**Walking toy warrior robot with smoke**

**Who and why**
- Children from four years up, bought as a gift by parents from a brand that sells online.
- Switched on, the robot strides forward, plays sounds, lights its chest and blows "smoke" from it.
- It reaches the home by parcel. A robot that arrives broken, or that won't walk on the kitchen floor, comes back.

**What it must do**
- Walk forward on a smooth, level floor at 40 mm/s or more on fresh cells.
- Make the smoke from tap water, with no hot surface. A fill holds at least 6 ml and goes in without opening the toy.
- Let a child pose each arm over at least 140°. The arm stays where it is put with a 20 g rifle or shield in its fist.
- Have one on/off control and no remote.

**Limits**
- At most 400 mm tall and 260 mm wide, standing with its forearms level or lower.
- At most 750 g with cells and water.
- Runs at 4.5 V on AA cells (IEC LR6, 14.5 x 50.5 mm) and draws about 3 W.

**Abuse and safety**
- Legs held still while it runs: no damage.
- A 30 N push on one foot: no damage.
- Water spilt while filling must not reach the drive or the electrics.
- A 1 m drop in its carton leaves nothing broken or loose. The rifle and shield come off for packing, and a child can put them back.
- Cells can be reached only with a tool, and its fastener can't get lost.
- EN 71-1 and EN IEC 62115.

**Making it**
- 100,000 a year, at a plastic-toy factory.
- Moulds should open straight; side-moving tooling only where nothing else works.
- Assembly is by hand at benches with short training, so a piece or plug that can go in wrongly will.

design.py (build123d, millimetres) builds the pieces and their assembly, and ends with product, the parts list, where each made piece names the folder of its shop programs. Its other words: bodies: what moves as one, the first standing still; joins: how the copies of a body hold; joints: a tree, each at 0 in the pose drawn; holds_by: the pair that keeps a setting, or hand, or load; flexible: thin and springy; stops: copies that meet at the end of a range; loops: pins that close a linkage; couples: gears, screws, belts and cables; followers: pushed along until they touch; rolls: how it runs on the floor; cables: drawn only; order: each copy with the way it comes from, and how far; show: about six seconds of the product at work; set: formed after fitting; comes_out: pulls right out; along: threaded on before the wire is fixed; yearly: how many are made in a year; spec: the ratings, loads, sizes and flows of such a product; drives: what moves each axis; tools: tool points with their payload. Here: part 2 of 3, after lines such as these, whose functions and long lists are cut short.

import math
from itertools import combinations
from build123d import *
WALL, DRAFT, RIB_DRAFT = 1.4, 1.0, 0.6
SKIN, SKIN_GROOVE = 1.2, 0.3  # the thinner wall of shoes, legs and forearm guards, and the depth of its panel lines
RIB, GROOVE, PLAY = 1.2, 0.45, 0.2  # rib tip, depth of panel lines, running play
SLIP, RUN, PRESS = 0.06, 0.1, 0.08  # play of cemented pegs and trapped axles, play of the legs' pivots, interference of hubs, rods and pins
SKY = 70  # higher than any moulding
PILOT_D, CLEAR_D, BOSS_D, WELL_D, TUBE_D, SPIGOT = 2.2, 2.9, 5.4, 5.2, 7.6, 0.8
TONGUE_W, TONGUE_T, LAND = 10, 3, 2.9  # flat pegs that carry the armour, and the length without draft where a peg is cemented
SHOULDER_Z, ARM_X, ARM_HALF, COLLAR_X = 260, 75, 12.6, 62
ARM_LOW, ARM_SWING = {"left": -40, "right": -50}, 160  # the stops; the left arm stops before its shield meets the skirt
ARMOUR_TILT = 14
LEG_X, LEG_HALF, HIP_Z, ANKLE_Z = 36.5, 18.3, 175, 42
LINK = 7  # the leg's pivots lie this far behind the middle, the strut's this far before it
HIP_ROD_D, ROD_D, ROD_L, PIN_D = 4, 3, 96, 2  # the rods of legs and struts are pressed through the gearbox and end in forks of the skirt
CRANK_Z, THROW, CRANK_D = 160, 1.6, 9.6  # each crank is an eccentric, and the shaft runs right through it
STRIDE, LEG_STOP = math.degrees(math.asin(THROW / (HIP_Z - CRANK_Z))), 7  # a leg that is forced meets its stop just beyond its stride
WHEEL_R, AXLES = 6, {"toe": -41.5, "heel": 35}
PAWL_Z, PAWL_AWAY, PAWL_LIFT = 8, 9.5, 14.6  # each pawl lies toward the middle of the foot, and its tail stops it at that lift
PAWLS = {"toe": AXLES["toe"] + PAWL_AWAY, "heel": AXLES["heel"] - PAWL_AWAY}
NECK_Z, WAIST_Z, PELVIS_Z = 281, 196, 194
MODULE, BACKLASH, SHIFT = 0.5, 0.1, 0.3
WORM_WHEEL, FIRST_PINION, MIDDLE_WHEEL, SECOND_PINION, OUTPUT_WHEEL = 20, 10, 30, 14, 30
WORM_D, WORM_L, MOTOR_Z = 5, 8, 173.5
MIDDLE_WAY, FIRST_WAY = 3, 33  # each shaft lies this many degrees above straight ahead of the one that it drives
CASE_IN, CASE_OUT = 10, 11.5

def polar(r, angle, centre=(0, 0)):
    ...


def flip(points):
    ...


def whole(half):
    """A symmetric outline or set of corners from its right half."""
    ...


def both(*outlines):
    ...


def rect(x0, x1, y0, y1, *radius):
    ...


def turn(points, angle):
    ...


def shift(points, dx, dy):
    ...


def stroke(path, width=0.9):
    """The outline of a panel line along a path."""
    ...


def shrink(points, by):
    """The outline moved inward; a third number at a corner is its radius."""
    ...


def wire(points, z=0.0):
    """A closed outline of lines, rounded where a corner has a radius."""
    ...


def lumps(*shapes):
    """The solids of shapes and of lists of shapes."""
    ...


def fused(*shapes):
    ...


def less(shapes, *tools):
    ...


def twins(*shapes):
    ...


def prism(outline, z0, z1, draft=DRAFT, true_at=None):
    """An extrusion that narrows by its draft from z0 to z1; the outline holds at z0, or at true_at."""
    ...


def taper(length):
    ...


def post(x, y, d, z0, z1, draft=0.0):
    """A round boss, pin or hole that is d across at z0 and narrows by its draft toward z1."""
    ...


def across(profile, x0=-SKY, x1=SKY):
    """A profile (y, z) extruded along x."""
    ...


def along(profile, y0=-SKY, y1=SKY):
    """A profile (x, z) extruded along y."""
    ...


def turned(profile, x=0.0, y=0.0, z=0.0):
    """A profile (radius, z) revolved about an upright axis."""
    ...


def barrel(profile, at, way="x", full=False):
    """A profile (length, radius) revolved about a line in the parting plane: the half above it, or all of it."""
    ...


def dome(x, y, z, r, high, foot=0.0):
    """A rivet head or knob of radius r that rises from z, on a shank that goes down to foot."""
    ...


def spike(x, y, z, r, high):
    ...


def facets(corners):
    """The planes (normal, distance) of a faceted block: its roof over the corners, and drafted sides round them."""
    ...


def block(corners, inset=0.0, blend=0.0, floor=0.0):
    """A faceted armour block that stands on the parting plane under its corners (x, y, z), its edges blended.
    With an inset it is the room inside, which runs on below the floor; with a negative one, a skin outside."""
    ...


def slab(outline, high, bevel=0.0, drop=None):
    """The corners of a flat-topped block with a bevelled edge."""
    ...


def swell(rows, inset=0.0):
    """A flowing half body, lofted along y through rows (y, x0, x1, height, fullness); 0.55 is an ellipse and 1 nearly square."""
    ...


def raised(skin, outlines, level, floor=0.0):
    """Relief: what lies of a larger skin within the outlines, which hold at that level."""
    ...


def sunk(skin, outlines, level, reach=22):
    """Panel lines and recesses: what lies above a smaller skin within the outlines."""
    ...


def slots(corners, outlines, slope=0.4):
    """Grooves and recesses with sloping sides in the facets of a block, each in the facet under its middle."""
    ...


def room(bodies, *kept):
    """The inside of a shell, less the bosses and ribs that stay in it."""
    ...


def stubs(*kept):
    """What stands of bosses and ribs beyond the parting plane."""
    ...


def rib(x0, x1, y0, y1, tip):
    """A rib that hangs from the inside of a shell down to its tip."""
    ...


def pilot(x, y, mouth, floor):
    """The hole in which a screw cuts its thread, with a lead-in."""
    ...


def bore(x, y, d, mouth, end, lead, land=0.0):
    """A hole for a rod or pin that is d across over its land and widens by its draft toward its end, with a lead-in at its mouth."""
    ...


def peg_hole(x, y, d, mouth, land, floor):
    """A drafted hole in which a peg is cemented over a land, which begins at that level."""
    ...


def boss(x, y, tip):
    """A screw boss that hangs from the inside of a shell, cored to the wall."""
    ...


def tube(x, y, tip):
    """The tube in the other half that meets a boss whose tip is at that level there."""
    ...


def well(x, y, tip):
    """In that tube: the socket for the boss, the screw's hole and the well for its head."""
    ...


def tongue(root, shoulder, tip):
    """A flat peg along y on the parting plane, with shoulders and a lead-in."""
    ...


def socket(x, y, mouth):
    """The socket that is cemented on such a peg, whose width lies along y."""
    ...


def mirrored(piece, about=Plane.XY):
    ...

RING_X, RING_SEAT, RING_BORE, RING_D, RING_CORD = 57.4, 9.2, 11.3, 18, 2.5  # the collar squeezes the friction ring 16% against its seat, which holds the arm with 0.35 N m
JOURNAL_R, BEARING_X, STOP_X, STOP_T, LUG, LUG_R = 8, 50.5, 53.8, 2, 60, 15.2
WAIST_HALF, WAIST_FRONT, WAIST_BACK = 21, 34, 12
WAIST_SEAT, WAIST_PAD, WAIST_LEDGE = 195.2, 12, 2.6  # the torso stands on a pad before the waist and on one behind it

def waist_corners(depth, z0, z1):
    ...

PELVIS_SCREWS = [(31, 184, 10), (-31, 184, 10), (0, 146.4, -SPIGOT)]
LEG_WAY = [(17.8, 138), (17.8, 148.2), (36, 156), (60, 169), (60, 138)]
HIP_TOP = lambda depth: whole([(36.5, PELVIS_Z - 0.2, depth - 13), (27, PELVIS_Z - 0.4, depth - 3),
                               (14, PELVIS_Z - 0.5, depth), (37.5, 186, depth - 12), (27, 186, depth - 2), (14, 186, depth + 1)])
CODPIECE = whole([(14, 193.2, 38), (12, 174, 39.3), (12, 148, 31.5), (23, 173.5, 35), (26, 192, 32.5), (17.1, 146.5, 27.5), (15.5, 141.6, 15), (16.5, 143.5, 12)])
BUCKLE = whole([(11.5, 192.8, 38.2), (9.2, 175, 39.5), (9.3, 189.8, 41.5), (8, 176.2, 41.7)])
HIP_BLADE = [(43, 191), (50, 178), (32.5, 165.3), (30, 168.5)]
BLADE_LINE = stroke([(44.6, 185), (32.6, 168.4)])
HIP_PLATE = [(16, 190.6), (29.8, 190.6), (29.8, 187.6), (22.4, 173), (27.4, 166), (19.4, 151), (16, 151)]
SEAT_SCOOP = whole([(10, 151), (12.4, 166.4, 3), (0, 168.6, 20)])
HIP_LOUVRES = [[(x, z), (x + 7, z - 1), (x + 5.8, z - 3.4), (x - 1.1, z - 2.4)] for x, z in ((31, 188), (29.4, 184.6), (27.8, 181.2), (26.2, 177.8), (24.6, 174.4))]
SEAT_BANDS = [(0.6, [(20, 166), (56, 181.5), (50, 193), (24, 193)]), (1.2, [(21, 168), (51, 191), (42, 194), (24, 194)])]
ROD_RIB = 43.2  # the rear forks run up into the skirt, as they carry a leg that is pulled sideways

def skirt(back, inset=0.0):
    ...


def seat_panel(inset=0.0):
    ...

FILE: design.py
def waist(depth, inset=0.0):
    """The neck that stands in the torso, with a flange that lies on the torso's floor, one under it, and the ledge for the torso's pad."""
    if inset:
        return [block(waist_corners(depth, 185, 206), inset)]
    flanges = [prism(rect(-WAIST_HALF - 3, WAIST_HALF + 3, z0, z1), 0, reach)
               for z0, z1, reach in ((PELVIS_Z - 1.2, WAIST_Z - 0.05, depth - 8), (WAIST_Z + WALL, WAIST_Z + 4, min(depth + 3, WAIST_FRONT - 3)))]
    ledge = prism(rect(-WAIST_PAD - 1, WAIST_PAD + 1, PELVIS_Z - 1.2, WAIST_SEAT), depth - 1, depth + WAIST_LEDGE, true_at=depth)
    return [block(waist_corners(depth, 188, 199.4)), *flanges, ledge]


def pelvis_ribs(case, rod_d, thick, top):
    """Forks that hold the ends of a rod, ribs beside the gearbox, and ribs that it stands on."""
    r = rod_d / 2 + 0.05
    slot = [(HIP_Z - r - 0.25, -1), (HIP_Z - r, LINK + r, r - 0.05), (HIP_Z + r, LINK + r, r - 0.05), (HIP_Z + r + 0.25, -1)]
    fork = less(rib(ROD_RIB, ROD_RIB + thick, HIP_Z - 3 * r, top, 0), across(slot))
    return twins(fork, rib(CASE_OUT + 0.25, CASE_OUT + 0.25 + RIB, 168, 178, case), rib(CASE_IN, CASE_IN + RIB, 140, CASE_LOW - 0.1, 0))


def pelvis_room(back, middle, depth, top):
    return fused(skirt(back, WALL), middle, block(HIP_TOP(top), WALL, 3), waist(depth, WALL))


def leg_ways():
    return [prism(way, -2, 45, -DRAFT, 0) for way in both(LEG_WAY)]


def make_pelvis_front():
    with BuildPart() as pelvis:
        add(less(skirt(0), sunk(skirt(0, GROOVE), both(*HIP_LOUVRES), 30, 9), leg_ways()))
        add(less(raised(skirt(0, -1.8), both(HIP_BLADE), 25), sunk(skirt(0, GROOVE - 1.8), both(BLADE_LINE), 28, 12)))
        add(raised(skirt(0, -1), both(HIP_PLATE), 30, 22))
        add(lumps(block(CODPIECE, 0, 1.2), block(BUCKLE), block(HIP_TOP(33), 0, 3), waist(WAIST_FRONT)))
        add(less(pelvis_room(0, block(CODPIECE, WALL), WAIST_FRONT, 33) + [block(BUCKLE, WALL)],
                 [boss(*s) for s in PELVIS_SCREWS], rib(-1.8, 1.8, 140, 144.6, 0), pelvis_ribs(24, ROD_D, WALL, HIP_Z + 4.5)), mode=Mode.SUBTRACT)
        add(stubs([boss(*s) for s in PELVIS_SCREWS]))
    return pelvis.part


def make_pelvis_rear():
    with BuildPart() as pelvis:
        add(less(skirt(1), leg_ways()))
        for high, outline in SEAT_BANDS:
            add(raised(skirt(1, -high), both(outline), 20))
        add(lumps(less(seat_panel(), sunk(seat_panel(SKIN_GROOVE), [SEAT_SCOOP], 32, 5)), block(HIP_TOP(27), 0, 3), waist(WAIST_BACK)))
        add(less(pelvis_room(1, seat_panel(WALL), WAIST_BACK, 27), [tube(*s) for s in PELVIS_SCREWS], rib(-2.8, 2.8, 140, 144.6, 0), pelvis_ribs(14, HIP_ROD_D, 2, PELVIS_Z)), mode=Mode.SUBTRACT)
        add(stubs([tube(*s) for s in PELVIS_SCREWS]))
        add([well(*s) for s in PELVIS_SCREWS], mode=Mode.SUBTRACT)
    return pelvis.part


# ================================================================ arms: x forward from the shoulder's axis, forearm level
FIST_Z, FIST_FRONT, FIST_TOP = -45.5, 92, -33.5
ARM_SCREWS = [(28, -38, 0), (65, -46, 0), (11.6, 11.6, -SPIGOT)]
SHOULDER_BLOCK = turn([(-16.5, -14), (19.5, -14), (19.5, 9), (11, 19), (-8, 19), (-16.5, 9)], ARMOUR_TILT)
SHOULDER_LIP = turn(rect(-17.1, 20.1, -14.5, -12.3), ARMOUR_TILT)
UPPER_ARM = [(-10.5, -12), (17, -2), (27.5, -22), (40, -50), (32, -57.3), (22, -55.5), (14, -48), (1, -30)]
BICEPS = [(17, -7), (22, -8), (28.5, -21), (20, -25)]
ELBOW = [polar(12, a, (35, -38)) for a in range(0, 360, 30)]
FOREARM = [(22, -33.5), (66, -33.5), (66, -57), (30, -57.6), (22, -55)]
CUFF = rect(62, 72.5, -58.5, -32.3)
PALM = rect(67, 88.5, -57, FIST_TOP)
FINGERS = [rect(77, FIST_FRONT, z, z + 4.8) for z in (-57.2, -51, -44.8, -38.6)]
KNUCKLE_BED = [(x, z, w) for x, w in ((77, 11.6), (85.7, 11.6), (FIST_FRONT - 0.7, 5.2)) for z in (-56.8, FIST_TOP - 0.5)]
FIST_LINES = [rect(x, x + 1.1, -58.5, -56.6) for x in (78.6, 82)]
THUMB = rect(72, 84, -41, -33)
ARM_DOME = [(0, 10), (12.2, 10), (12, 14.4, 0.8), (10.4, 14.6), (10.2, 21.5, 6), (3.6, 27.6, 4), (0, 28)]
ARM_DOME_ROOM = [(0, 5), (8.8, 5), (8.5, 20.6, 4.6), (3, 26), (0, 26.3)]
DOME_AT = (1, 2)
GUARD_PIVOT, GUARD_Z, GUARD_TILT, GUARD_PEG_AT, GUARD_PEG_D = 70, -48, 8, (20, 52), 4  # the pegs
GUARD_PEGS = [polar(y - GUARD_PIVOT, -GUARD_TILT, (GUARD_PIVOT, GUARD_Z)) for y in GUARD_PEG_AT]
RIFLE_AT, GRIP_W, GRIP_T, GRIP_CROWN, GRIP_END, GRIP_NOTCH = 82, 12, 7, 10, -48.5, -41.5
SHIELD_AT, STEM_D, STEM_WALL, STEM_END, STEM_NOTCH = 88, 9.4, 1.8, 77, 82.5
# A weapon is plugged into the fist, where leaves that hang from the palm's walls click 0.6 into its notches
LEAF = [(-0.55, -1.6), (0.1, -1.6), (0.6, -1), (0.6, 1), (0.1, 1.6), (-0.55, 1.6)]
NOTCH = [(-3, -2), (-0.1, -2), (0.75, -1.05), (0.75, 1.05), (-0.1, 2), (-3, 2)]
KEY_WAY = {side: low + ARM_SWING / 2 for side, low in ARM_LOW.items()}  # the journal's stop lug points forward at half range


def arm_blocks(inset=0.0):
    shapes = [(slab(SHOULDER_BLOCK, ARM_HALF, 1.5), 2), (slab(UPPER_ARM, ARM_HALF - 0.5, 2), 3), (slab(FOREARM, ARM_HALF - 0.3, 2.5), 2),
              (slab(ELBOW, ARM_HALF - 0.8), 3), (slab(CUFF, ARM_HALF + 0.5, 2.2), 1), (slab(PALM, 11.3, 2), 1), (KNUCKLE_BED, 0)]
    return [block(corners, inset, blend) for corners, blend in shapes]


def arm_skin():
    return lumps(arm_blocks(), block(slab(SHOULDER_LIP, ARM_HALF + 0.2), 0, 0.8), block(slab(BICEPS, 9.5, 1.5)), [block([(x, z, 12.3 if x < 80 else 5.5) for x, z in f] + [(86, z, 12.3) for _, z in f[1:3]],
        0, 0.7) for f in FINGERS])


def at_grip(outline):
    """A leaf or notch at the rear edge of the rifle's grip."""
    return shift(outline, RIFLE_AT - GRIP_W / 2, GRIP_NOTCH)


def weapon_socket(right):
    """The guide rib and the leaves that stay in a fist, and the hole for the rifle's grip or the shield's stem."""
    if right:
        hole = shift(rect(-(GRIP_W + PLAY) / 2, (GRIP_W + PLAY) / 2, GRIP_END - 1, FIST_TOP + 3), RIFLE_AT, 0)
        guide = less(rib(RIFLE_AT - 8.2, RIFLE_AT + 8.6, GRIP_END + 2.3, GRIP_END + 2.3 + RIB, 0), prism(hole, -1, (GRIP_T + PLAY) / 2, GRIP_CROWN, 0))
        mouth = shift(rect(-(GRIP_W + PLAY) / 2, (GRIP_W + PLAY) / 2, FIST_TOP - 3.5, FIST_TOP + 3), RIFLE_AT, 0)
        return [guide, prism(at_grip(LEAF), 0, SKY, -RIB_DRAFT)], [prism(mouth, -1, (GRIP_T + PLAY) / 2, GRIP_CROWN, 0)]
    way_in = lambda x0, x1, d: barrel(rect(x0, x1, 0, d / 2), FIST_Z, full=True)
    guide = less(rib(STEM_END + 1, STEM_END + 1 + RIB, FIST_Z - 12, FIST_Z + 11.5, 0), way_in(STEM_END - 1, STEM_END + 4, STEM_D))
    leaves = [prism(shift(turn(shift(LEAF, -STEM_D / 2, 0), way), STEM_NOTCH, FIST_Z), 0, SKY, -RIB_DRAFT) for way in (90, 270)]
    return [guide, leaves], [way_in(STEM_NOTCH + 3, FIST_FRONT + 1, STEM_D + 1.5 * PLAY)]


def arm_tie(half):
    """A rib from the shoulder's screw boss to the wall."""
    return prism(turn(rect(18.3, 21, -half, half), 45), 0, SKY, -RIB_DRAFT)


def arm_outer(right):
    ribs, holes = weapon_socket(right)
    sleeves = [post(x, z, GUARD_PEG_D + 2 * RIB, 6, SKY, -RIB_DRAFT) for x, z in GUARD_PEGS]
    flutes = [shift(turn(rect(3, 13, -0.45, 0.45), 45 * k), *DOME_AT) for k in range(8)]
    with BuildPart() as arm:
        add(arm_skin())
        add([prism(line, 13, 5) for line in FIST_LINES], mode=Mode.SUBTRACT)
        add(less(turned(ARM_DOME, *DOME_AT), less([prism(f, 30, 15.5, 0) for f in flutes],
            turned([(0, 9), (9.9, 9), (9.7, 21.3, 5.6), (3.4, 27.1, 3.6), (0, 27.5)], *DOME_AT))))
        add([spike(81, (f[0][1] + f[2][1]) / 2, 12.3, 2.2, 3.6) for f in FINGERS])
        add(room(arm_blocks(WALL) + [turned(ARM_DOME_ROOM, *DOME_AT)], [boss(*s) for s in ARM_SCREWS], ribs, sleeves, arm_tie(1.9)), mode=Mode.SUBTRACT)
        add(stubs([boss(*s) for s in ARM_SCREWS]) + [prism(turn(tongue(18, 26, 31.7), ARMOUR_TILT), 0, TONGUE_T, 0)])
        add(holes + [peg_hole(x, z, GUARD_PEG_D, 15, 10, 5) for x, z in GUARD_PEGS], mode=Mode.SUBTRACT)
    return arm.part


def journal_keys(wide, way=0.0):
    """The first is 1.2 wider than the others, so that the journal goes in only one way round."""
    return [turn(rect(2.6, JOURNAL_R + 1, -half, half), 90 * k - way) for k, half in enumerate([wide / 2 + 0.6] + [wide / 2] * 3)]

def arm_inner(right):
    ribs, holes = weapon_socket(right)
    floor = ARM_HALF - 4
    with BuildPart() as arm:
        add(arm_skin() + [block(slab(THUMB, 14.6, 1.5), 0, 1), post(0, 0, 26, ARM_HALF + 0.3, 10, -DRAFT)])
        add(room(arm_blocks(WALL) + [block(slab(THUMB, 14.6, 1.5), WALL)], [tube(*s) for s in ARM_SCREWS], ribs, arm_tie(3.6),
                 post(0, 0, 2 * (JOURNAL_R + WALL), floor - WALL, SKY, -DRAFT), post(0, 0, BOSS_D, 0.6, SKY, -DRAFT)), mode=Mode.SUBTRACT)
        add(stubs([tube(*s) for s in ARM_SCREWS]))
        add(less(post(0, 0, 2 * JOURNAL_R + PLAY / 2, floor, 15, -RIB_DRAFT), [prism(key, floor - 1, floor + KEY_HIGH, 0) for key in journal_keys(1.8, KEY_WAY["right" if right else "left"])]), mode=Mode.SUBTRACT)
        add(holes + [pilot(0, 0, floor, 0)] + [well(*s) for s in ARM_SCREWS], mode=Mode.SUBTRACT)
    return arm.part


def make_right_arm_outer():
    return arm_outer(True)


def make_right_arm_inner():
    return mirrored(arm_inner(True))


def make_left_arm_outer():
    return mirrored(arm_outer(False))


def make_left_arm_inner():
    return arm_inner(False)


JOURNAL_END, JOURNAL_FLOOR, JOURNAL_SCREW_L, KEY_HIGH = ARM_X - ARM_HALF + 4, 3.4, 10, 1.9


def make_shoulder_journal():
    """z runs from the floor of the arm's socket into the torso. The step of the ring's seat keeps the arm in, and the key slots are blind."""
    step, flange, end = JOURNAL_END - COLLAR_X + WALL + 0.25, JOURNAL_END - RING_X, JOURNAL_END - BEARING_X + 1
    lug = [polar(LUG_R, k * LUG / 4) for k in range(-2, 3)] + [polar(7.5, k * LUG / 2) for k in (1, 0, -1)]
    with BuildPart() as journal:
        add(turned([(CLEAR_D / 2, 0), (JOURNAL_R - 0.5, 0), (JOURNAL_R - 0.07, 0.5), (JOURNAL_R, step), (RING_SEAT - 0.3, step), (RING_SEAT, step + 0.3), (RING_SEAT, flange),
                    (RING_BORE - 0.25, flange), (RING_BORE - 0.2, flange + 1), (JOURNAL_R, flange + 1), (JOURNAL_R - 0.08, end), (JOURNAL_R - WALL, end),
                    (JOURNAL_R - WALL - 0.15, JOURNAL_FLOOR), (CLEAR_D / 2, JOURNAL_FLOOR)]))
        add(prism(lug, flange + 0.4, flange + 4, RIB_DRAFT))
        add([prism(key, -1, KEY_HIGH + 0.1, 0) for key in journal_keys(2)], mode=Mode.SUBTRACT)
    return journal.part


# ---- shoulder armour: x outward from the arm's seam, z up from the shoulder's axis
def fore_and_aft(corners):
    return corners + [(x, -y, z) for x, y, z in corners]


ARMOUR_CAP = fore_and_aft([(-12.2, 29.8, 2.5), (28, 25.5, 2.5), (-12.2, 24.5, 20.5), (28.7, 19.5, 20.5), (-12.2, 19, 27), (-5, 12, 36.8), (19.5, 11.5, 36.8)])
ARMOUR_WING = fore_and_aft([(2, 9, 38.3), (35.5, 7.6, 45), (41.3, 7.6, 41), (41.3, 8.4, 36), (22, 13.8, 24), (2, 13.8, 24)])
ARMOUR_EDGE = [(-16, -2), (-16, 2.5), (-3, 2.5), (3.5, 9.3), (21, 10), (29.5, 21), (32, 29.5), (35, 31.5), (44, 42), (50, 42), (50, -2)]
ARM_WAY = [(-24.5, -2), (-22, 14), (-14, 22), (14, 22), (22, 14), (24.5, -2)]
ARMOUR_LINES = [rect(4 + 1.4 * k, 23.5 - 1.6 * k, z, z + 2.1) for k, z in enumerate((23, 26, 29, 32))] + [[(x, 23.5),
    (x + 1.9, 23.5), (x + 6.4, 30.5), (x + 4.5, 30.5)] for x in (-8.5, -5.3, -2.1)]
ARMOUR_PANEL = [(-9.5, 5), (-4.3, 5), (2.3, 11.8), (19.5, 12.4), (23, 18), (23.2, 30), (-9.7, 30)]
WING_SPIKES, WING_STEPS = (16, 23.5, 31.5), (-3.5, -0.5, 2.5)


def on_cap(outline):
    """An outline (x, z) on the cap's front and on its back, as seen from above."""
    front = [(x, min((d - n[0] * x - n[2] * z) / n[1] for n, d in facets(ARMOUR_CAP) if n[1] > 0.3)) for x, z in outline]
    return [front, [(x, -y) for x, y in front]]


def make_shoulder_armour():
    ridge = lambda x: 38.3 + (x - 2) * 0.2
    lines = [plan for line in ARMOUR_LINES for plan in on_cap(line)]
    panels = [prism([a, b, (b[0], 2 * b[1]), (a[0], 2 * a[1])], 29, 3, DRAFT, 18) for a, b in on_cap([(-11, 18.5), (25, 18.5)])]
    props = [rib(x0, x1, -RIB / 2, RIB / 2, 19.1) for x0, x1 in ((-9.3, -0.5), (TONGUE_T + 0.5, 9.3))]  # they bear on the arm when a wing is knocked
    with BuildPart() as armour:
        add(less(block(ARMOUR_CAP, 0, 1), slots(ARMOUR_CAP, lines), less([cut.intersect(along(ARMOUR_PANEL)) for cut in panels], block(ARMOUR_CAP, GROOVE))))
        add(block(ARMOUR_WING, 0, 1))
        add([spike(x, 0, ridge(x) - 0.4, 2.4, 3.8) for x in WING_SPIKES] + [block(slab(rect(x, x + 2, -5, 5), 38.3 + 0.2 * (x + 3.5), 0.5), floor=35.8) for x in WING_STEPS])
        add(room([block(ARMOUR_CAP, WALL), block(ARMOUR_WING, WALL)], socket(0, 0, 26), props,
                 less(fused(rib(TONGUE_T + 1, 42, -0.5, 0.5, 37), post(35, 0, 4.4, 36.5, SKY, -DRAFT)), pilot(35, 0, 36.5, SKY))), mode=Mode.SUBTRACT)
        add([along(ARMOUR_EDGE), across(ARM_WAY, -15, -9.7)], mode=Mode.SUBTRACT)
    return armour.part


# ---- forearm guard: y forward along the forearm, x across it, z outward from the arm's seam
GUARD = [(16, 24, 22), (28, 24.5, 24.5), (45, 23.5, 25), (62, 22, 23), (77, 20, 19.5)]
GUARD_FIN = [(2, 9, 34.5), (9, 13, 35), (22, 13.5, 32), (34, 10.5, 28.6), (46, 7, 25.6)]
GUARD_EDGE = [(-2, 33), (6, 25, 12), (25, 13.6), (27.5, 2.5, 6), (40, 2.5, 15), (52, 8, 20), (71, 7.5, 7), (76, 17), (80, 17), (80, -3), (-2, -3)]
GUARD_SLOTS = (31, 37.5, 44, 50.5)


def guard(rows, inset=0.0, full=0.66):
    return swell([(y, -half, half, high, full) for y, half, high in rows], inset)


def make_forearm_guard():
    r = GUARD_PEG_D / 2
    pegs = [turned([(0, 7.1), (r - 0.3, 7.1), (r, 7.4), (r, 10), (r + taper(SKY), SKY), (0, SKY)], 0, y) for y in GUARD_PEG_AT]
    gussets = [rib(-a, a, y - b, y + b, ARM_HALF - 0.15) for y in GUARD_PEG_AT for a, b in ((6, RIB / 2), (RIB / 2, 6))]
    open_ends = [(12, 23.8, 21.1), *GUARD[1:-1], (81, 19.4, 18.5)]
    with BuildPart() as cover:
        add(less(guard(GUARD), sunk(guard(GUARD, SKIN_GROOVE), both(*[[(16, y + 2.5), (28, y - 3), (28, y - 1.9), (16, y + 3.6)] for y in GUARD_SLOTS]), 12, 13)))
        add(guard(GUARD_FIN, 0, 0.75))
        add(raised(guard(GUARD_FIN, -0.7, 0.75), both(stroke([(6.3, 3.5), (6.5, 20), (4.3, 37)], 1.3)), 30, 24))
        add([dome(0, 44, 26, 8, 1.2, 22.5), dome(0, 44, 27.4, 3.6, 1.8, 25)] + [spike(0, y, z, 2.7, 2.6) for y, z in ((11, 34.3), (20, 32.2), (29, 29.6))])
        add(lumps([guard(GUARD, -0.6).intersect(less(post(0, 76, d, 5, 30), post(0, 76, d - 3, 4, 31))[0]) for d in (25, 32)]))
        add(room([guard(open_ends, SKIN), guard(GUARD_FIN, SKIN, 0.75), dome(0, 43, 24.6, 5.4, 1.2, 20)], pegs, gussets), mode=Mode.SUBTRACT)
        add([across(GUARD_EDGE), post(0, 79, 21, 5, 30, -DRAFT)], mode=Mode.SUBTRACT)
    return cover.part


# ---- rifle, in the arm's coordinates
BORE_Z, SCOPE_Z, TUBE_Z = -20.5, -6.5, -31.5
RIFLE_SCREWS = [(145, BORE_Z, -2), (72, -17, -2)]
RIFLE_BLOCKS = [(slab(rect(92, 159, -27.3, -13.5), 6.6, 2.2), 0.6), (slab(rect(94, 161, -37.3, -24), 5, 1.5), 0.6),
                (slab([(56, -24), (62, -31.8), (97, -31.8), (97, -13), (58, -11)], 6.4, 1.2), 0.6),
                (slab(rect(86, 99, -26, -11.5), 8, 2), 0.6), (slab([(61, -16), (82, -16), (80, -3), (64, -1.5)], 5.2, 1.2), 0.6)]
MUZZLE = [(154, 0), (154.1, 4.5), (168.5, 4.5), (169.3, 5.8), (177, 5.4), (180, 4), (180.1, 2.8), (178.6, 2.7), (178.5, 0)]
SCOPE = [(78, 0), (78.1, 3.2), (84, 3.2), (85, 3.9), (88, 3.9), (89, 3.1), (91.5, 3.1), (93, 4.4), (97, 4.4), (97.1, 3), (95.8, 2.9), (95.7, 0)]
SIGHT, SIGHT_SLOT = [(131, -14), (155, -14), (150, -7), (134, -7)], rect(136, 149, -12, -10)
RIFLE_PIPES = [(103, 126, -20.5, 6.6, 1.2, 0), (101, 118, -31.5, 5, 1.6, 6), (63, 82, -23, 6.4, 1.9, 7)]  # from, to, height, face, radius, coils
COIL_PITCH, STOCK_RECESS, STOCK_LINE = 1.9, [(69.5, -9.6), (78.6, -9.6), (76.6, -4.8)], stroke([(63, -27.6), (83.5, -27.6), (86, -29.3), (93, -29.3)], 1)


def rifle_half(screwed):
    inside = [[block(c, WALL) for c, _ in RIFLE_BLOCKS], barrel(rect(150, 177, 0, 3.1), BORE_Z, full=True), barrel(rect(76, 94.4, 0, 1.8), SCOPE_Z, full=True)]
    kept = [(tube if screwed else boss)(*s) for s in RIFLE_SCREWS]
    half, rest = GRIP_W / 2, FIST_TOP + 0.8
    grip = shift(whole([(half + 1.5, -29.5), (half + 1.5, rest), (half, rest), (half, GRIP_END + 1.4), (half - 1.2, GRIP_END)]), RIFLE_AT, 0)
    with BuildPart() as rifle:
        add(lumps([block(c, 0, blend) for c, blend in RIFLE_BLOCKS], barrel(MUZZLE, BORE_Z),
                  barrel(SCOPE, SCOPE_Z), barrel([(160, 0), (160.1, 3.8), (164.3, 2.8), (164.5, 0)], TUBE_Z)))
        add(less(prism(SIGHT, 0, 2), prism(SIGHT_SLOT, 3, -1)) + [block(slab(rect(x, x + 3, -38, -27.8), 5.6, 0.6)) for x in (136, 143)])
        add(less(prism(grip, 0, GRIP_T / 2, GRIP_CROWN), prism(at_grip(NOTCH), -1, 5, -DRAFT, 0)))
        add([prism(STOCK_RECESS, 6, 4.8), prism(STOCK_LINE, 7, 6, 0)], mode=Mode.SUBTRACT)
        for x0, x1, z, face, r, count in RIFLE_PIPES:
            coils = [((x0 + x1) / 2 + (k - (count - 1) / 2) * COIL_PITCH + dx, r + rise) for k in range(count) for dx, rise in ((-0.7, 0), (-0.25, 0.4), (0.25, 0.4), (0.7, 0))]
            add([Pos(0, 0, face - 0.3) * barrel([(x0, 0), (x0, r), *coils, (x1, r), (x1, 0)], z)] + [dome(x, z, face + 0.3, r + 0.6, r, face - 1) for x in (x0, x1)])
        add([prism(rect(x, x + 1, -22.5, -15), 9, 7.5, 0) for x in (89, 91.2, 93.4, 95.6)], mode=Mode.SUBTRACT)
        add(room(inside, kept), mode=Mode.SUBTRACT)
        add([well(*s) for s in RIFLE_SCREWS], mode=Mode.SUBTRACT) if screwed else add(stubs(kept))
    return rifle.part


def make_rifle_outer():
    return rifle_half(False)


def make_rifle_inner():
    return mirrored(rifle_half(True))


# ---- shield, its rim on z = 0
SHIELD_LUGS, SHIELD_R = 5, 33.5
SHIELD_SECTION = [(0, 24), (1.3, 23.6, 1), (4.7, 15.2), (4.8, 14.4), (6.2, 14.2), (6.3, 13.2), (12.6, 12, 20), (17.9, 8.9),
                  (18, 8.3), (19.6, 8.2), (26, 6.8, 12), (30, 3.6), (30.2, 2), (SHIELD_R - 0.1, 1.8), (SHIELD_R, 0), (0, 0)]
SHIELD_ROOM = [(0, -1), (28.75, -1), (28.4, 2.6), (25.2, 5.1), (17.4, 6.9), (11.8, 10.5), (4, 12), (0, 12)]


def sector(r0, r1, half):
    return Face(Wire([Edge.make_three_point_arc(*[polar(r, a) for a in (-half, 0, half)]) for r in (r0,
        r1)] + [Edge.make_line(polar(r0, a), polar(r1, a)) for a in (-half, half)]))


def stem_notches():
    return [Pos(0, 0, STEM_NOTCH - SHIELD_AT) * across(turn(shift(NOTCH, -STEM_D / 2, 0), way), -4, 4) for way in (0, 180)]


def shield_blank():
    r, tip, waist = STEM_D / 2, STEM_END - SHIELD_AT, STEM_NOTCH - SHIELD_AT
    stem = turned([(0, tip), (r - 0.7, tip), (r - taper(waist - tip), tip + 0.7), (r + taper(13 - waist), 13), (0, 13)])
    core = turned([(0, tip - 1), (r - STEM_WALL, tip - 1), (r - STEM_WALL - taper(13 - tip), 13), (1, 19.5), (0, 19.5)])
    fins = [rib(-a, a, -b, b, FIST_FRONT + 0.2 - SHIELD_AT) for a, b in ((8.5, RIB / 2), (RIB / 2, 8.5))]  # they rest on the fingers
    wedge = lambda r0, r1, half, z: Pos(0, 0, z) * Solid.make_loft([sector(r0, r1, half).outer_wire(), Pos(0, 0, 5) * sector(r0 - 0.3, r1, half + 1).outer_wire()], ruled=True)
    floors = [Rot(0, 0, 90 + k * 360 / SHIELD_LUGS) * wedge(18.6, 31, 18, 3.2) for k in range(SHIELD_LUGS)]  # under the pockets of the spikes
    with BuildPart() as shield:
        add(turned(SHIELD_SECTION))
        add(less(turned(SHIELD_ROOM), fins, floors), mode=Mode.SUBTRACT)
        add(stem)
        add(core, mode=Mode.SUBTRACT)
        with PolarLocations(0, SHIELD_LUGS, 90):
            add(Solid.extrude(sector(29.4, 35.3, 17.5), (0, 0, 2.8)))
            add(wedge(20.2, 31, 15, 4.6), mode=Mode.SUBTRACT)
            add([dome(*polar(32.8, a), 2.9, 1.3, 0.8, 2) for a in (-9, 9)] + [dome(*polar(24.3, 36), 7.2, 1.3, 0.8, 6)])
            add(turned([(0, 4), (2.9, 4), (2.8, 6), (1.9, 6.3), (1, 12.5, 0.8), (0, 12.5)], 24.3))
    return shield.part


def make_shield():
    with BuildPart() as shield:
        add(shield_blank())
        add(stem_notches(), mode=Mode.SUBTRACT)
    return shield.part


# ================================================================ legs: x forward, y up, z out from the seam
LEG_SCREWS = [(-7, 137, 2), (-11.5, 72, 2)]
THIGH = [(112, -13, 16, 12.5), (122, -16, 18.5, 15.6), (134, -18.5, 20.5, 17.6), (147, -19.5, 21, 18.1), (157, -18.5, 20, 17.2), (163, -17, 18.5, 14), (167.5, -15, 16, 9)]
CALF = [(51, -18.5, 16.5, 15.4), (58, -21, 17.5, 16.6), (74, -22.5, 18, 17.4), (88, -20.5, 18, 16.6), (97, -17.5, 17.5, 15.6)]
THIGH_FULL, CALF_FULL = 0.76, 0.88
KNEE = slab([(-17, 92), (17.8, 92), (17.8, 112), (12, 120.5), (-9, 120.5), (-17, 110)], 17, 3)
KNEE_AT, KNEE_RIBS = (0, 108.5), (93.5, 97.5, 101.5, 105.5, 109.5)
ANKLE_CUFF = slab([(-19, 39.5), (8, 39.5), (13.5, 44), (18, 50.5), (18, 55), (-19, 55)], 16.3, 1.2)  # its cheeks trap the strut's pin
ANKLE_BAND = slab(rect(-20.5, -8, 43.5, 49.5), 17.2, 1)
ANKLE_WAY = [(-17.2, 30), (-17.2, 48), (14, 49.5), (24, 49.5), (24, 30)]
THIGH_PANEL = stroke([(0.5, 158), (6.5, 155), (6.5, 134), (0.5, 131), (-7.5, 131), (-11, 135), (-11, 155), (-7.5, 158)])
HIP_KNUCKLE = [shift(whole(half), -LINK, 0) for half in ([(7.4, 150.5), (7.4, 165), (3.4, 168.3)], [(4.4, 160), (4.4, 177), (2.3, 179.2)])]  # its body and its eye, hidden in the skirt
HIP_EAR = [(-6, 168.9), (9, 168.9), (11.8, 171.4), (11.8, 178.6), (9, 181.4), (3.4, 181.4), (1.4, 178.2), (-6, 178.2)]  # its slot round the front rod is the leg's stop
HIP_OUT, EAR_T, TOWER_HALF, STRUT_T, STRUT_EYE, STRUT_RIB = 6.3, 3.6, 13, 3, 7.6, 6.2
SLOT_TIP, SLOT_WALL = 13.3, 2.6  # the walls of the crank's slot
SHIN_PEGS = (64, 94)


def limb(rows, full, inset=0.0):
    return swell([(*row, full) for row in rows], inset)


def leg_half(outer):
    hip_high = HIP_OUT if outer else LEG_HALF
    knuckle = lambda inset: [block(slab(outline, hip_high), inset) for outline in HIP_KNUCKLE]
    slot = shift(rect(-(CRANK_D + PLAY) / 2, (CRANK_D + PLAY) / 2, -CRANK_D / 2 - THROW - 0.5, CRANK_D / 2 + THROW + 0.5, CRANK_D / 2 - 0.5), -LINK, CRANK_Z)
    slot_levels = [(SLOT_TIP - 0.5, 0), (LEG_HALF - 0.5, -taper(LEG_HALF - SLOT_TIP)), (LEG_HALF + 0.1, -0.6)]
    ankle_eye = turned([(0, 13.4), (3.4, 13.4), (3.6, 14.7), (6.4, 14.7), (6.3, 17.8, 0.5), (3.2, 17.9), (3, 18.6), (0, 18.6)], -LINK, ANKLE_Z)
    reach = 2 * LINK * math.sin(math.radians(LEG_STOP)) + ROD_D / 2
    stop_slot = rect(LINK - 1.75, LINK + 1.65, HIP_Z - reach, HIP_Z + reach, 1.6)
    inside = [limb(THIGH, THIGH_FULL, SKIN), limb(CALF, CALF_FULL, SKIN), block(KNEE, WALL), block(ANKLE_CUFF, WALL), knuckle(WALL),
              block(slab(rect(-12.4, 14.6, 46, 126), 9), WALL), block(slab(rect(-16, 16, 45, 58), 11.6, 2), WALL),
              block(slab(ANKLE_WAY, TOWER_HALF + 0.7), floor=-1), post(-LINK, ANKLE_Z, 14.6, 12, 14.7, DRAFT), block(slab(rect(LINK - STRUT_EYE / 2 - 0.7, LINK + STRUT_EYE / 2 + 0.6, 160, 172), 3.5), floor=-1)]
    kept = [[(boss if outer else tube)(*s) for s in LEG_SCREWS], rib(-LINK - 7, -LINK + 7, HIP_Z - 3.6, HIP_Z + 4, 0),
            rib(LINK - 4, LINK + 4, ANKLE_Z - 2, ANKLE_Z + 4.5, TOWER_HALF + 0.7)] + [rib(-LINK - CRANK_D / 2 - SLOT_WALL, -LINK + CRANK_D / 2 + SLOT_WALL, 151, HIP_Z, SLOT_TIP)] * (not outer)
    with BuildPart() as leg:
        add(less(limb(THIGH, THIGH_FULL), sunk(limb(THIGH, THIGH_FULL, SKIN_GROOVE), [THIGH_PANEL] * outer, 16, 6) if outer else None))
        add(lumps(limb(CALF, CALF_FULL), block(KNEE, 0, 1.5), block(ANKLE_CUFF), block(ANKLE_BAND), knuckle(0)))
        add([dome(*KNEE_AT, 17.6, 9.5, 0.5, 14), dome(*KNEE_AT, 18.4, 6.5, 1,
            16)] + [block(slab(rect(-20.3 + 0.6 * abs(k - 2), -12, z, z + 2.8), 10.3, 0.6), 0, 0.8) for k, z in enumerate(KNEE_RIBS)])
        add(block(slab([(-18.2, 94.2), (-19.2, 103), (-18.2, 111.6), (-12, 111.6), (-12, 94.2)], 9.4)))
        if not outer:
            add(less(prism(HIP_EAR, 0, LEG_HALF, true_at=LEG_HALF), prism(rect(-2.1, 20, 160, 190), -1, LEG_HALF - EAR_T), prism(stop_slot, 10, 20, -RIB_DRAFT, LEG_HALF - EAR_T)))
        add(room(inside, kept), mode=Mode.SUBTRACT)
        add(ankle_eye)
        add([bore(-LINK, HIP_Z, HIP_ROD_D + RUN, hip_high, -1, 0.3 if outer else 0.7, LAND),
             turned([(0, 13.3), (ROD_D / 2 + 0.45, 13.3), ((ROD_D + RUN) / 2, 13.7), ((ROD_D + RUN) / 2, 16.5), (0, 16.5)], -LINK, ANKLE_Z)], mode=Mode.SUBTRACT)
        if outer:
            add([prism(shift(turn(tongue(17, 24.5, 30.2), -90), 0, z), 0, TONGUE_T, 0) for z in SHIN_PEGS])
        else:
            add(stubs(kept))
            add([well(*s) for s in LEG_SCREWS] + [Solid.make_loft([wire(shrink(slot, by), z) for z, by in slot_levels], ruled=True)], mode=Mode.SUBTRACT)
    return leg.part


def make_right_leg_outer():
    return leg_half(True)


def make_right_leg_inner():
    return mirrored(leg_half(False))


def make_left_leg_outer():
    return mirrored(leg_half(True))


def make_left_leg_inner():
    return leg_half(False)


def make_strut():
    """With the leg it makes a parallelogram, which keeps the foot level."""
    with BuildPart() as strut:
        with BuildSketch(Plane.XY.offset(-STRUT_T / 2)):
            SlotCenterToCenter(HIP_Z - ANKLE_Z, STRUT_EYE, rotation=90)
        extrude(amount=STRUT_T)
        ends = [(ANKLE_Z - HIP_Z) / 2, (HIP_Z - ANKLE_Z) / 2]
        add([post(0, y, 6.2, 0, way * 4.4, DRAFT) for y in ends for way in (1, -1)])
        add([prism(rect(-0.8, 0.8, ends[0] + 2.4, ends[1] - 2.4), 0, way * STRUT_RIB / 2) for way in (1, -1)])
        r = (ROD_D + RUN) / 2
        add([turned([(0, -4.5), (r + 0.8, -4.5), (r + 0.03, -3.7), (r, -1.4), (r, 1.4), (r + 0.03, 3.7), (r + 0.8, 4.5), (0, 4.5)], 0, y) for y in ends], mode=Mode.SUBTRACT)
    return strut.part


# ---- shin guard of the left leg: x out from the leg's seam, z forward from its rear edge
SHIN_BACK, SHIN_BLEND = 7.5, 4.5
SHIN = whole([(23.7, 43, 14), (22.2, 118, 14), (17.8, 43, 39.2), (15.1, 109, 40.4), (15.1, 118, 37), (6, 43, 40.9), (6, 109, 42.1)])
SHIN_ENDS = [[(107.5, -2), (110.5, 14), (114.5, 28), (123, 31), (140, 35), (140, -2)], [(36, -2), (47.7, -2), (48.5, 46), (36, 46)]]
KNEE_CAP = whole([(15, 98, 36.5), (8, 98, 40.8), (8, 109, 45.6), (8, 120, 46.3), (7, 134.3, 42.5), (11.8, 134.3, 38), (14.3, 120, 40.5), (16.6, 112, 26)])
SHIN_BADGE = whole([(10, 100.5, 41.5), (14.8, 58.5, 40), (7.7, 97.5, 44.3), (11.8, 62.5, 44.3)])
SHIN_LABEL = whole([(5.6, 95.3), (8.5, 68.5)])
SHIN_BANDS = [(47, 52.6), (54, 57.5)]
SHIN_SLASHES = [[(z, 34.5), (z + 8.5, 23.5)] for z in (62, 70.5, 79, 87)] + [[(60, 19.5), (97, 19.5)]]
SHIN_ARCH = stroke([(-21.6, 99), (-13, 103.6), (-6, 105.4), (6, 105.4), (13, 103.6), (21.6, 99)], 1.3)
ROSETTE_Z, HOSE_BEADS, HOSE_ENDS, HOSE_NOTCHES = 115.3, (65.5, 72, 78.5, 85, 91.5), (55.6, 101.4), (54.6, 99)


def shin_guard():
    flutes = [shift(turn(rect(2.9, 9, -0.4, 0.4), 45 * k), 0, ROSETTE_Z) for k in range(8)]
    flank = lambda z, w: min((d - n[1] * z - n[2] * w) / n[0] for n, d in facets(SHIN) if n[0] > 0.5)
    hose_x = lambda z: 24 - (z - 48) * 0.02
    with BuildPart() as shin:
        add([block(SHIN, 0, SHIN_BLEND)] + twins([block([(flank(z, w) + dx, z, w + dw) for z, w in slash for dx, dw in ((0.7, 0), (-1, 0.8))],
            floor=12) for slash in SHIN_SLASHES]))
        add(raised(block(SHIN, -0.8, SHIN_BLEND), [rect(-30, 30, z0, z1) for z0, z1 in SHIN_BANDS], 25))
        add([block(KNEE_CAP, 0, 5), block(SHIN_BADGE, 0, 0.7)])
        add(raised(block(SHIN, -0.6, SHIN_BLEND), [SHIN_ARCH], 25))
        add(raised(block(KNEE_CAP, -0.6, 5), [shrink(SHIN_ARCH, 0.05)], 25, 30))
        add(less(dome(0, ROSETTE_Z, 46.3, 7.6, 1.5, 44), less([prism(f, 45.9, 49, 0) for f in flutes],
            dome(0, ROSETTE_Z, 45.9, 7.7, 1.4, 43))) + [dome(0, ROSETTE_Z, 47.7, 2.4, 1.2, 46)])
        add([block(slab(rect(hose_x(z) - 2, hose_x(z) + 2.6, z - 3.9, z + 3.9), 7), 0, 2.1) for z in HOSE_BEADS])
        add([block(slab(rect(hose_x(z) - 2, hose_x(z) + 3, z - 6.8, z + 6.8), 9, 1.5), 0, 1) for z in HOSE_ENDS])
        add([prism(rect(hose_x(z) + 1, hose_x(z) + 5, z - 2, z + 2), 10, 6.5) for z in HOSE_NOTCHES], mode=Mode.SUBTRACT)
        add(prism(SHIN_LABEL, 46, 44.05, 0), mode=Mode.SUBTRACT)
        add(room([block(SHIN, WALL, SHIN_BLEND), block(KNEE_CAP, WALL, 5), block(SHIN_BADGE, WALL)], [socket(0, z, 24.5 + SHIN_BACK) for z in SHIN_PEGS]), mode=Mode.SUBTRACT)
        add([across(end) for end in SHIN_ENDS], mode=Mode.SUBTRACT)
    return shin.part


def make_left_shin_guard():
    return shin_guard()


def make_right_shin_guard():
    return mirrored(shin_guard(), Plane.YZ)


# ================================================================ feet: as they stand, the toe toward -y
RIM_Z, SOLE_Z, SOLE_TOP = 3, 3.8, 5.2
FOOT_RIM = [(21.4, -50), (27.4, -8), (27.4, 44.5)]
SHOE = whole([(20, -48.3, 7), (25.8, -8, 7), (25.8, 43, 7), (18.4, -42.5, 17), (18.6, -34.5, 24.5), (20, -16.5, 34.5), (22.6, -8, 33.5), (22.6, 40.8, 33.5)])
SHOE_BLEND = 4.5
TOWER = whole([(TOWER_HALF - 0.4, -17, 46), (TOWER_HALF - 0.4, 13.5, 46), (TOWER_HALF - 0.4, -37, 22)])
TOWER_CHEEK = [(x, y, z) for x in (11.4, TOWER_HALF - 0.1) for y, z in ((-40.5, 22), (-23, 46.2), (-14.5, 46.2))]
PISTONS = [(2.4, -37, 27, -24, 42), (3.6, -28.4, 38.3, -20.5, 46)]  # radius, and the ends of its crown
TOE_CAP = whole([(11.6, -49.3, 9), (11.6, -46.3, 17.5), (11.6, -41.2, 24.8), (11.6, -35, 26.5)])
TOE_ROOM = whole([(7.9, -48.3, 7), (7.9, -44.9, 16), (7.9, -40.2, 23), (7.9, -34, 24)])
TOE_HINGE = slab(rect(-11.5, 11.5, -40.4, -35.5), 29.3)
TOE_SEAM = [(0, -40.6), (0, -44.5), (-3, -44.5), (-3, -47), (0.5, -47), (0.5, -50)]
HEEL_BEAD = (17, 44.3, 6.8, 0.9, 0.8)  # it runs down to the rim's edge, so that it leaves the mould
TOE_STUD = (18, -46, 2.6)
SOLE_SCREWS = [(way * x, y, tip) for x, y, tip in ((14.6, -36, 10), (17, 30, 19)) for way in (1, -1)]  # a pair beside each axle
PIN_SEAT = 9  # ribs in the tower lengthen the seats of the ankle's pins inward to here
WHEEL_HALF, TYRE_W, RIM_D, TYRE_BORE, AXLE_L = 7, 8, 9, 8.6, 20  # the tyre is stretched over its rim
TYRE_ROOM = 0.7  # round each tyre in the sole, as the stretched tyre stands proud of its moulded size
HUB_SIDE, HUB_WAY = 5.2, 2.8  # beyond the tyre the sole's window lets only the hub through, so a wheel turned back to front holds the sole open
PAWL_SHORT, PAWL_LONG, PAWL_POST = 8.8, 11.2, 9.4  # a pawl's pivots, and the post that the longer one meets if they change sides; a pawl swung over on them still fits
RATCHET_R, RATCHET_ROOT, RATCHET_TEETH = 4.6, 3.3, 11
GATE_RECESS_D, GATE_RECESS = 5.8, 0.6  # it keeps the gate's stub below the wheel's thrust face


def bearing_ribs(y0, y1, z0, z1):
    """A rib on each side of a wheel."""
    return twins(prism(rect(WHEEL_HALF + 0.3, WHEEL_HALF + 0.3 + RIB, min(y0, y1), max(y0, y1)), z0, z1, -RIB_DRAFT))


def bearings():
    """The seats of the axles and of the pawls' pivots, half in the foot and half in the sole."""
    return [Pos(0, 0, z) * barrel(rect(-AXLE_L / 2 - 0.2, AXLE_L / 2 + 0.2, 0, (PIN_D + play) / 2), y, full=True)
            for z, play, places in ((WHEEL_R, SLIP, AXLES), (PAWL_Z, PLAY, PAWLS)) for y in places.values()]


def ankle_holes():
    """The two pins are pressed in, over a lead-in."""
    r = (ROD_D - PRESS) / 2
    return [Pos(0, 0, ANKLE_Z) * barrel(whole([(TOWER_HALF - 0.65, r), (TOWER_HALF, r + 0.5), (16, r + 0.6), (16, 0)]), y, full=True) for y in (-LINK, LINK)]


def foot_shell():
    shoe = lambda inset: block(SHOE, inset, SHOE_BLEND, RIM_Z)
    rim = whole([(x, y, 7.4 + (y - FOOT_RIM[0][1]) * 0.025) for x, y in FOOT_RIM])
    ribs = [bearing_ribs(y + math.copysign(9, y), PAWLS[end] - math.copysign(4, y), WHEEL_R, SKY) for end, y in AXLES.items()]
    kept = [less(ribs, bearings(), [prism(rect(-12, 12, y - 5, y + 5), 1, PAWL_Z, DRAFT) for y in PAWLS.values()]), [boss(*s) for s in SOLE_SCREWS],
            twins([rib(PIN_SEAT, TOWER_HALF - 1, y - 3.2, y + 3.2, ANKLE_Z - 3.4) for y in (-LINK, LINK)])]
    with BuildPart() as foot:
        add(less(shoe(0), sunk(shoe(SKIN_GROOVE), both(rect(19, 30, 11, 13.5)), 22, 16)))
        add(less(block(TOE_CAP, 0, 1.2, RIM_Z + 2), sunk(block(TOE_CAP, GROOVE), [stroke(TOE_SEAM, 0.8)], 17, 10)))
        add([block(rim, 0, 1, RIM_Z), block(TOWER, floor=RIM_Z)] + twins(block(TOWER_CHEEK, floor=15), dome(*HEEL_BEAD, RIM_Z)))
        add(twins([block([(5.4 + way * (r + 0.1), y, z) for way in (1, -1) for y, z in ((y0, z0), (y1, z1), (y1 + 8, z1))], 0, r, 19) for r, y0, z0, y1, z1 in PISTONS]))
        add(less(block(TOE_HINGE, 0, 2.2, 17), sunk(block(TOE_HINGE, GROOVE, 2.2), [rect(-0.5, 0.5, -43, -34)], 27, 5)))
        add(room([shoe(SKIN), block(TOE_ROOM), prism(rect(-7.8, 7.8, -38.8, -37.1), 27.7, 15, -DRAFT), block(TOWER, WALL, floor=RIM_Z),
                  prism(shrink(whole(FOOT_RIM), WALL), 1, SOLE_TOP, 0)], kept), mode=Mode.SUBTRACT)
        add([prism(rect(-4.8, 4.8, -13, -1), 48, 41, 0), across([(-51, 2), (-51, 5), (-38, RIM_Z), (-38, 2)])], mode=Mode.SUBTRACT)
    return foot.part


def make_foot():
    with BuildPart() as foot:
        add(foot_shell())
        add(ankle_holes(), mode=Mode.SUBTRACT)
    return foot.part


def make_sole():
    """It closes the foot from below, carries the lower halves of the bearings and traps the axles."""
    under, (stud_x, stud_y, stud_d) = Rot(0, 180, 0), TOE_STUD
    windows = [rect(-WHEEL_HALF - PLAY, HUB_SIDE, y - WHEEL_R - (3 if y < 0 else TYRE_ROOM), y + WHEEL_R + TYRE_ROOM, 1) for y in AXLES.values()]
    windows += [rect(0, WHEEL_HALF + PLAY, y - HUB_WAY, y + HUB_WAY) for y in AXLES.values()]
    with BuildPart() as sole:
        add(prism(shrink(whole(FOOT_RIM), WALL + PLAY), SOLE_Z, SOLE_TOP, 0))
        add(lumps([bearing_ribs(y - 3, y + 3, z, SOLE_Z + 1) for z, places in ((WHEEL_R, AXLES), (PAWL_Z, PAWLS)) for y in places.values()]))
        add(bearings(), mode=Mode.SUBTRACT)
        add(twins([prism(rect(AXLE_L / 2 + 0.2, AXLE_L / 2 + 0.2 + RIB, y - 2, y + 2), WHEEL_R + 1.5, SOLE_Z + 1, 0) for y in AXLES.values()]))
        add([prism(rect(-PAWL_POST - RIB, -PAWL_POST, y - 1.5, y + 1.5), PAWL_Z + PIN_D / 2, SOLE_Z + 1, -RIB_DRAFT) for y in PAWLS.values()])
        add([post(x, y, TUBE_D, tip + SPIGOT, SOLE_Z + 1, -RIB_DRAFT) for x, y, tip in SOLE_SCREWS] + twins(post(stud_x, stud_y, stud_d, SOLE_Z, 2.2, 10)))
        add([under * well(-x, y, tip) for x, y, tip in SOLE_SCREWS] + [prism(window, 2, 6, 0) for window in windows], mode=Mode.SUBTRACT)
    return sole.part

def make_wheel():
    """A rim for the tyre, with a ratchet beside it. It runs free on its axle."""
    teeth = [polar(r, k * 360 / RATCHET_TEETH + a) for k in range(RATCHET_TEETH) for r, a in ((RATCHET_R, -8), (RATCHET_R, -4), (RATCHET_ROOT, -6))]
    rim, edge = RIM_D / 2, TYRE_W / 2
    with BuildPart() as wheel:
        add(turned([(0, -WHEEL_HALF), (2.2, -WHEEL_HALF), (2.25, -edge), (rim - 0.4, -edge), (rim, 0.5 - edge), (rim + 0.08, edge), (rim + 0.8, edge), (rim + 0.8, edge + 0.9), (0, edge + 0.9)]))
        add(prism(teeth, edge, WHEEL_HALF, 0))
        add(post(0, 0, GATE_RECESS_D, WHEEL_HALF, WHEEL_HALF - GATE_RECESS, DRAFT), mode=Mode.SUBTRACT)
        add([post(0, 0, PIN_D + 0.12, 0, way * 8, -RIB_DRAFT) for way in (1, -1)], mode=Mode.SUBTRACT)
    return wheel.part


def make_tyre():
    hole, edge = TYRE_BORE / 2, TYRE_W / 2
    with BuildPart() as tyre:
        add(turned([(hole, -edge), (WHEEL_R - 0.7, -edge), (WHEEL_R, 1.2 - edge), (WHEEL_R, edge - 1.2), (WHEEL_R - 0.7, edge), (hole, edge)]))
    return tyre.part


# The pawls lie on the ratchets by their weight, so that the wheels only roll forward: the toe's pushes and the heel's hooks
PAWL_SIDE, PAWL_TIPS = 5.5, {"toe": 100, "heel": 80}  # the angle at which each tip meets its ratchet
PAWL_TAIL = [(-0.5, 1.4), (-3.8, -0.3), (-3.8, -1.9), (0.5, -1.1)]
PAWL_NOSES = {"toe": [(6.3, 2.15), (8.55, 1.56), (8.9, 1.5), (8.5, 3), (8.1, 5.6), (4.5, 5.6)],
              "heel": [(6.3, 2.15), (8.9, 3), (8.9, 1.5), (9.2, 1.65), (11.4, 3.3), (11.4, 6.4), (5.5, 6.4)]}


def pawl(outline):
    with BuildPart() as catch:
        add(prism(outline, PAWL_SIDE, WHEEL_HALF, 0))
        add([post(0, 0, 3.4, PAWL_SIDE, -WHEEL_HALF, RIB_DRAFT), post(0, 0, 3.4, PAWL_SIDE, WHEEL_HALF), post(0, 0, PIN_D, -PAWL_LONG, PAWL_SHORT)])
    return catch.part


def make_toe_pawl():
    return pawl(PAWL_TAIL + PAWL_NOSES["toe"])


def make_heel_pawl():
    return pawl(flip(PAWL_TAIL + PAWL_NOSES["heel"]))


# ================================================================ gearbox: x forward, y up, z to the robot's right
CRANK_AT = (-LINK, CRANK_Z)
MIDDLE_AT = polar(MODULE * (SECOND_PINION + OUTPUT_WHEEL) / 2, MIDDLE_WAY, CRANK_AT)
FIRST_AT = polar(MODULE * (FIRST_PINION + MIDDLE_WHEEL) / 2, FIRST_WAY, MIDDLE_AT)
MOTOR_AT = FIRST_AT[0] + (MODULE * WORM_WHEEL + WORM_D) / 2
CASE_LOW = 150.4
CASE = [(-13, CASE_LOW, 3), (20, CASE_LOW, 3), (25, 159), (31.5, 171), (31.5, 200.1), (8.1, 200.1), (8.1, 191), (-2, 191, 3), (-20, 174, 3), (-20, 164, 3)]
CASE_SCREWS = [(x, z, -SPIGOT) for x, z in ((17.3, 155), (-15.6, 169), (3, 186.6))]
CASE_TIES = [(15.7, 21, 151, 153.4), (19, 22.5, 152.8, 156), (-19.5, -17.4, 167.4, 170.6), (1.4, 4.6, 188.4, 190.5)]  # ribs from the bosses to the wall
WORM_WHEEL_FACE, FIRST_PINION_FACE, MIDDLE_FACE, SECOND_PINION_FACE, OUTPUT_FACE = (-1.75, 1.75), (1.75, 9.5), (6.5, 9.5), (-1.4, 6.5), (-0.7, 2.3)
GEAR_SHAFT_L, HUB_END, CLUTCH_DOGS, DOG_R, DOG_D, DOG_HIGH, DOG_FLANK = 24, 5.9, 6, 4.6, 2.2, 0.6, 45
SHAFT_D, HUB_SEAT_D, GEAR_SEAT_D, SHAFT_COLLAR_D, SHAFT_COLLAR, SHAFT_FLAT, SHAFT_POINT = 5, 5.3, 5.8, 8.2, (-9.8, -8.4), 1.5, 0.4
CRANK_IN, CRANK_OUT = 17.9, 23.2
MOTOR_D, MOTOR_FLATS, MOTOR_L, MOTOR_BOSS, MOTOR_TAB = 20.1, 15.1, 25, 6.1, 6.6  # 130-size can


def gear(teeth, face, tooth_at, profile_shift=0.0):
    """Involute teeth of 20 degrees pressure angle, one of them pointing to tooth_at."""
    pitch_r, pressure = MODULE * teeth / 2, math.radians(20)
    base, root, tip = pitch_r * math.cos(pressure), pitch_r - MODULE * (1.25 - profile_shift), pitch_r + MODULE * (1 + profile_shift)
    involute = lambda a: math.tan(a) - a
    thick = MODULE * (math.pi / 2 + 2 * profile_shift * math.tan(pressure)) - BACKLASH / 2
    half = lambda r: math.degrees(thick / 2 / pitch_r + involute(pressure) - involute(math.acos(min(base / r, 1))))
    low, edges = max(base, root), []
    radii = [root if base < root + 0.15 else low, (low + tip) / 2, tip]
    for k in range(teeth):
        mid, following = tooth_at + 360 * k / teeth, tooth_at + 360 * (k + 1) / teeth
        for way in (1, -1):
            edges.append(Edge.make_three_point_arc(*[polar(r, mid + way * half(r)) for r in radii]))
            edges += [Edge.make_line(polar(root, mid + way * half(root)), polar(low, mid + way * half(low)))] if radii[0] > root else []
        edges.append(Edge.make_line(polar(tip, mid - half(tip)), polar(tip, mid + half(tip))))
        edges.append(Edge.make_line(polar(root, mid + half(root)), polar(root, following - half(root))))
    return Solid.extrude(Pos(0, 0, face[0]) * Face(Wire(edges)), (0, 0, face[1] - face[0]))


def case_half(right):
    """The right half has the screw bosses."""
    ends = [(FIRST_AT, FIRST_PINION_FACE[1] if right else -WORM_WHEEL_FACE[0]), (MIDDLE_AT, MIDDLE_FACE[1] if right else -SECOND_PINION_FACE[0])]
    rods, rod_end = [((-LINK, HIP_Z), HIP_ROD_D), ((LINK, HIP_Z), ROD_D)], LEG_X - LEG_HALF - PLAY
    kept = [[(boss if right else tube)(*s) for s in CASE_SCREWS], [post(*at, 4.4, face + PLAY, SKY, -RIB_DRAFT) for at, face in ends],
            [post(*at, d + 2.6, 6, SKY, -RIB_DRAFT) for at, d in rods],
            [rib(x0, x1, z0, z1, 0) for x0, x1, z0, z1 in CASE_TIES], rib(8.4, 31, MOTOR_Z - RIB - 0.15, MOTOR_Z - 0.15, 0),
            [rib(8.4, 31, z, z + RIB, MOTOR_FLATS / 2) for z in (178, 189)]]
    with BuildPart() as case:
        add(prism(CASE, 0, CASE_OUT, RIB_DRAFT))
        add([post(*at, d + 3.2, CASE_IN, rod_end, DRAFT) for at, d in rods] + [post(*CRANK_AT, SHAFT_D + 3.6, CASE_IN, CRANK_IN - PLAY, DRAFT)])
        add([post(*at, 4.8, CASE_IN, GEAR_SHAFT_L / 2 + 1.2, DRAFT) for at, _ in ends])
        add(less(prism(shrink(CASE, WALL), -1, CASE_IN, RIB_DRAFT, 0), kept), mode=Mode.SUBTRACT)
        add([post(*at, PIN_D + 0.03, GEAR_SHAFT_L / 2 + 0.1, 0, -RIB_DRAFT) for at, _ in ends], mode=Mode.SUBTRACT)
        add([bore(*at, d - PRESS, rod_end, 0, 0.4, LAND) for at, d in rods] + [bore(*CRANK_AT, SHAFT_D + 0.15, CRANK_IN - PLAY, 0, 0.3, LAND)], mode=Mode.SUBTRACT)
        add([barrel(rect(MOTOR_Z - 3, MOTOR_Z + 1, 0, MOTOR_BOSS / 2 + 0.05), MOTOR_AT, "y", full=True),
             prism(rect(MOTOR_AT - 8, MOTOR_AT + 8, 197, 202), -1, 3.3, 3)], mode=Mode.SUBTRACT)
        if right:
            add(stubs(kept))
        else:
            add([well(*s) for s in CASE_SCREWS], mode=Mode.SUBTRACT)
    return case.part


def make_gearbox_right():
    return case_half(True)


def make_gearbox_left():
    return mirrored(case_half(False))


WORM_LOW, WORM_BORE = -3, 1.96  # pressed on the knurl of the motor's shaft


def worm_blank():
    """A single right-hand start; z = 0 is level with the worm wheel's shaft."""
    lead, slope = math.pi * MODULE, math.tan(math.radians(20))
    wide = lambda r: lead / 4 + BACKLASH + (r - WORM_D / 2) * slope
    root, top = WORM_D / 2 - 1.25 * MODULE, WORM_D / 2 + MODULE + 0.1
    section = Plane.XZ * Face(wire([(root, -wide(root)), (top, -wide(top)), (top, wide(top)), (root, wide(root))]))
    groove = Solid.sweep(section, Wire([Edge.make_helix(lead, lead, WORM_D / 2)]), is_frenet=True)
    with BuildPart() as worm:
        add(Rot(0, 0, 90) * post(0, 0, WORM_D + 2 * MODULE, WORM_LOW, WORM_LOW + WORM_L))
        for k in range(-3, 4):
            add(Pos(0, 0, k * lead) * groove, mode=Mode.SUBTRACT)
    return worm.part


def worm_bore():
    return post(0, 0, WORM_BORE, WORM_LOW + 1.2, WORM_LOW + WORM_L + 1)


def make_worm():
    with BuildPart() as worm:
        add(worm_blank())
        add(worm_bore(), mode=Mode.SUBTRACT)
    return worm.part


def gear_bore():
    """It is drafted both ways from its middle, where it runs with 0.1 of play."""
    return [post(0, 0, PIN_D + RUN, 4, 4 + way * 6, -RIB_DRAFT) for way in (1, -1)]


def make_worm_wheel():
    with BuildPart() as wheel:
        add(gear(WORM_WHEEL, WORM_WHEEL_FACE, 180 / WORM_WHEEL))
        add(gear(FIRST_PINION, FIRST_PINION_FACE, FIRST_WAY + 180 + 180 / FIRST_PINION, SHIFT))
        add(gear_bore(), mode=Mode.SUBTRACT)
    return wheel.part


def make_middle_gear():
    with BuildPart() as wheel:
        add(gear(MIDDLE_WHEEL, MIDDLE_FACE, FIRST_WAY, -SHIFT))
        add(gear(SECOND_PINION, SECOND_PINION_FACE, MIDDLE_WAY + 180 + 180 / SECOND_PINION, SHIFT))
        add(gear_bore(), mode=Mode.SUBTRACT)
    return wheel.part


def clutch_dogs(play=0.0):
    return [post(*polar(DOG_R, k * 360 / CLUTCH_DOGS), DOG_D + play, OUTPUT_FACE[1], OUTPUT_FACE[1] + DOG_HIGH + play, DOG_FLANK) for k in range(CLUTCH_DOGS)]
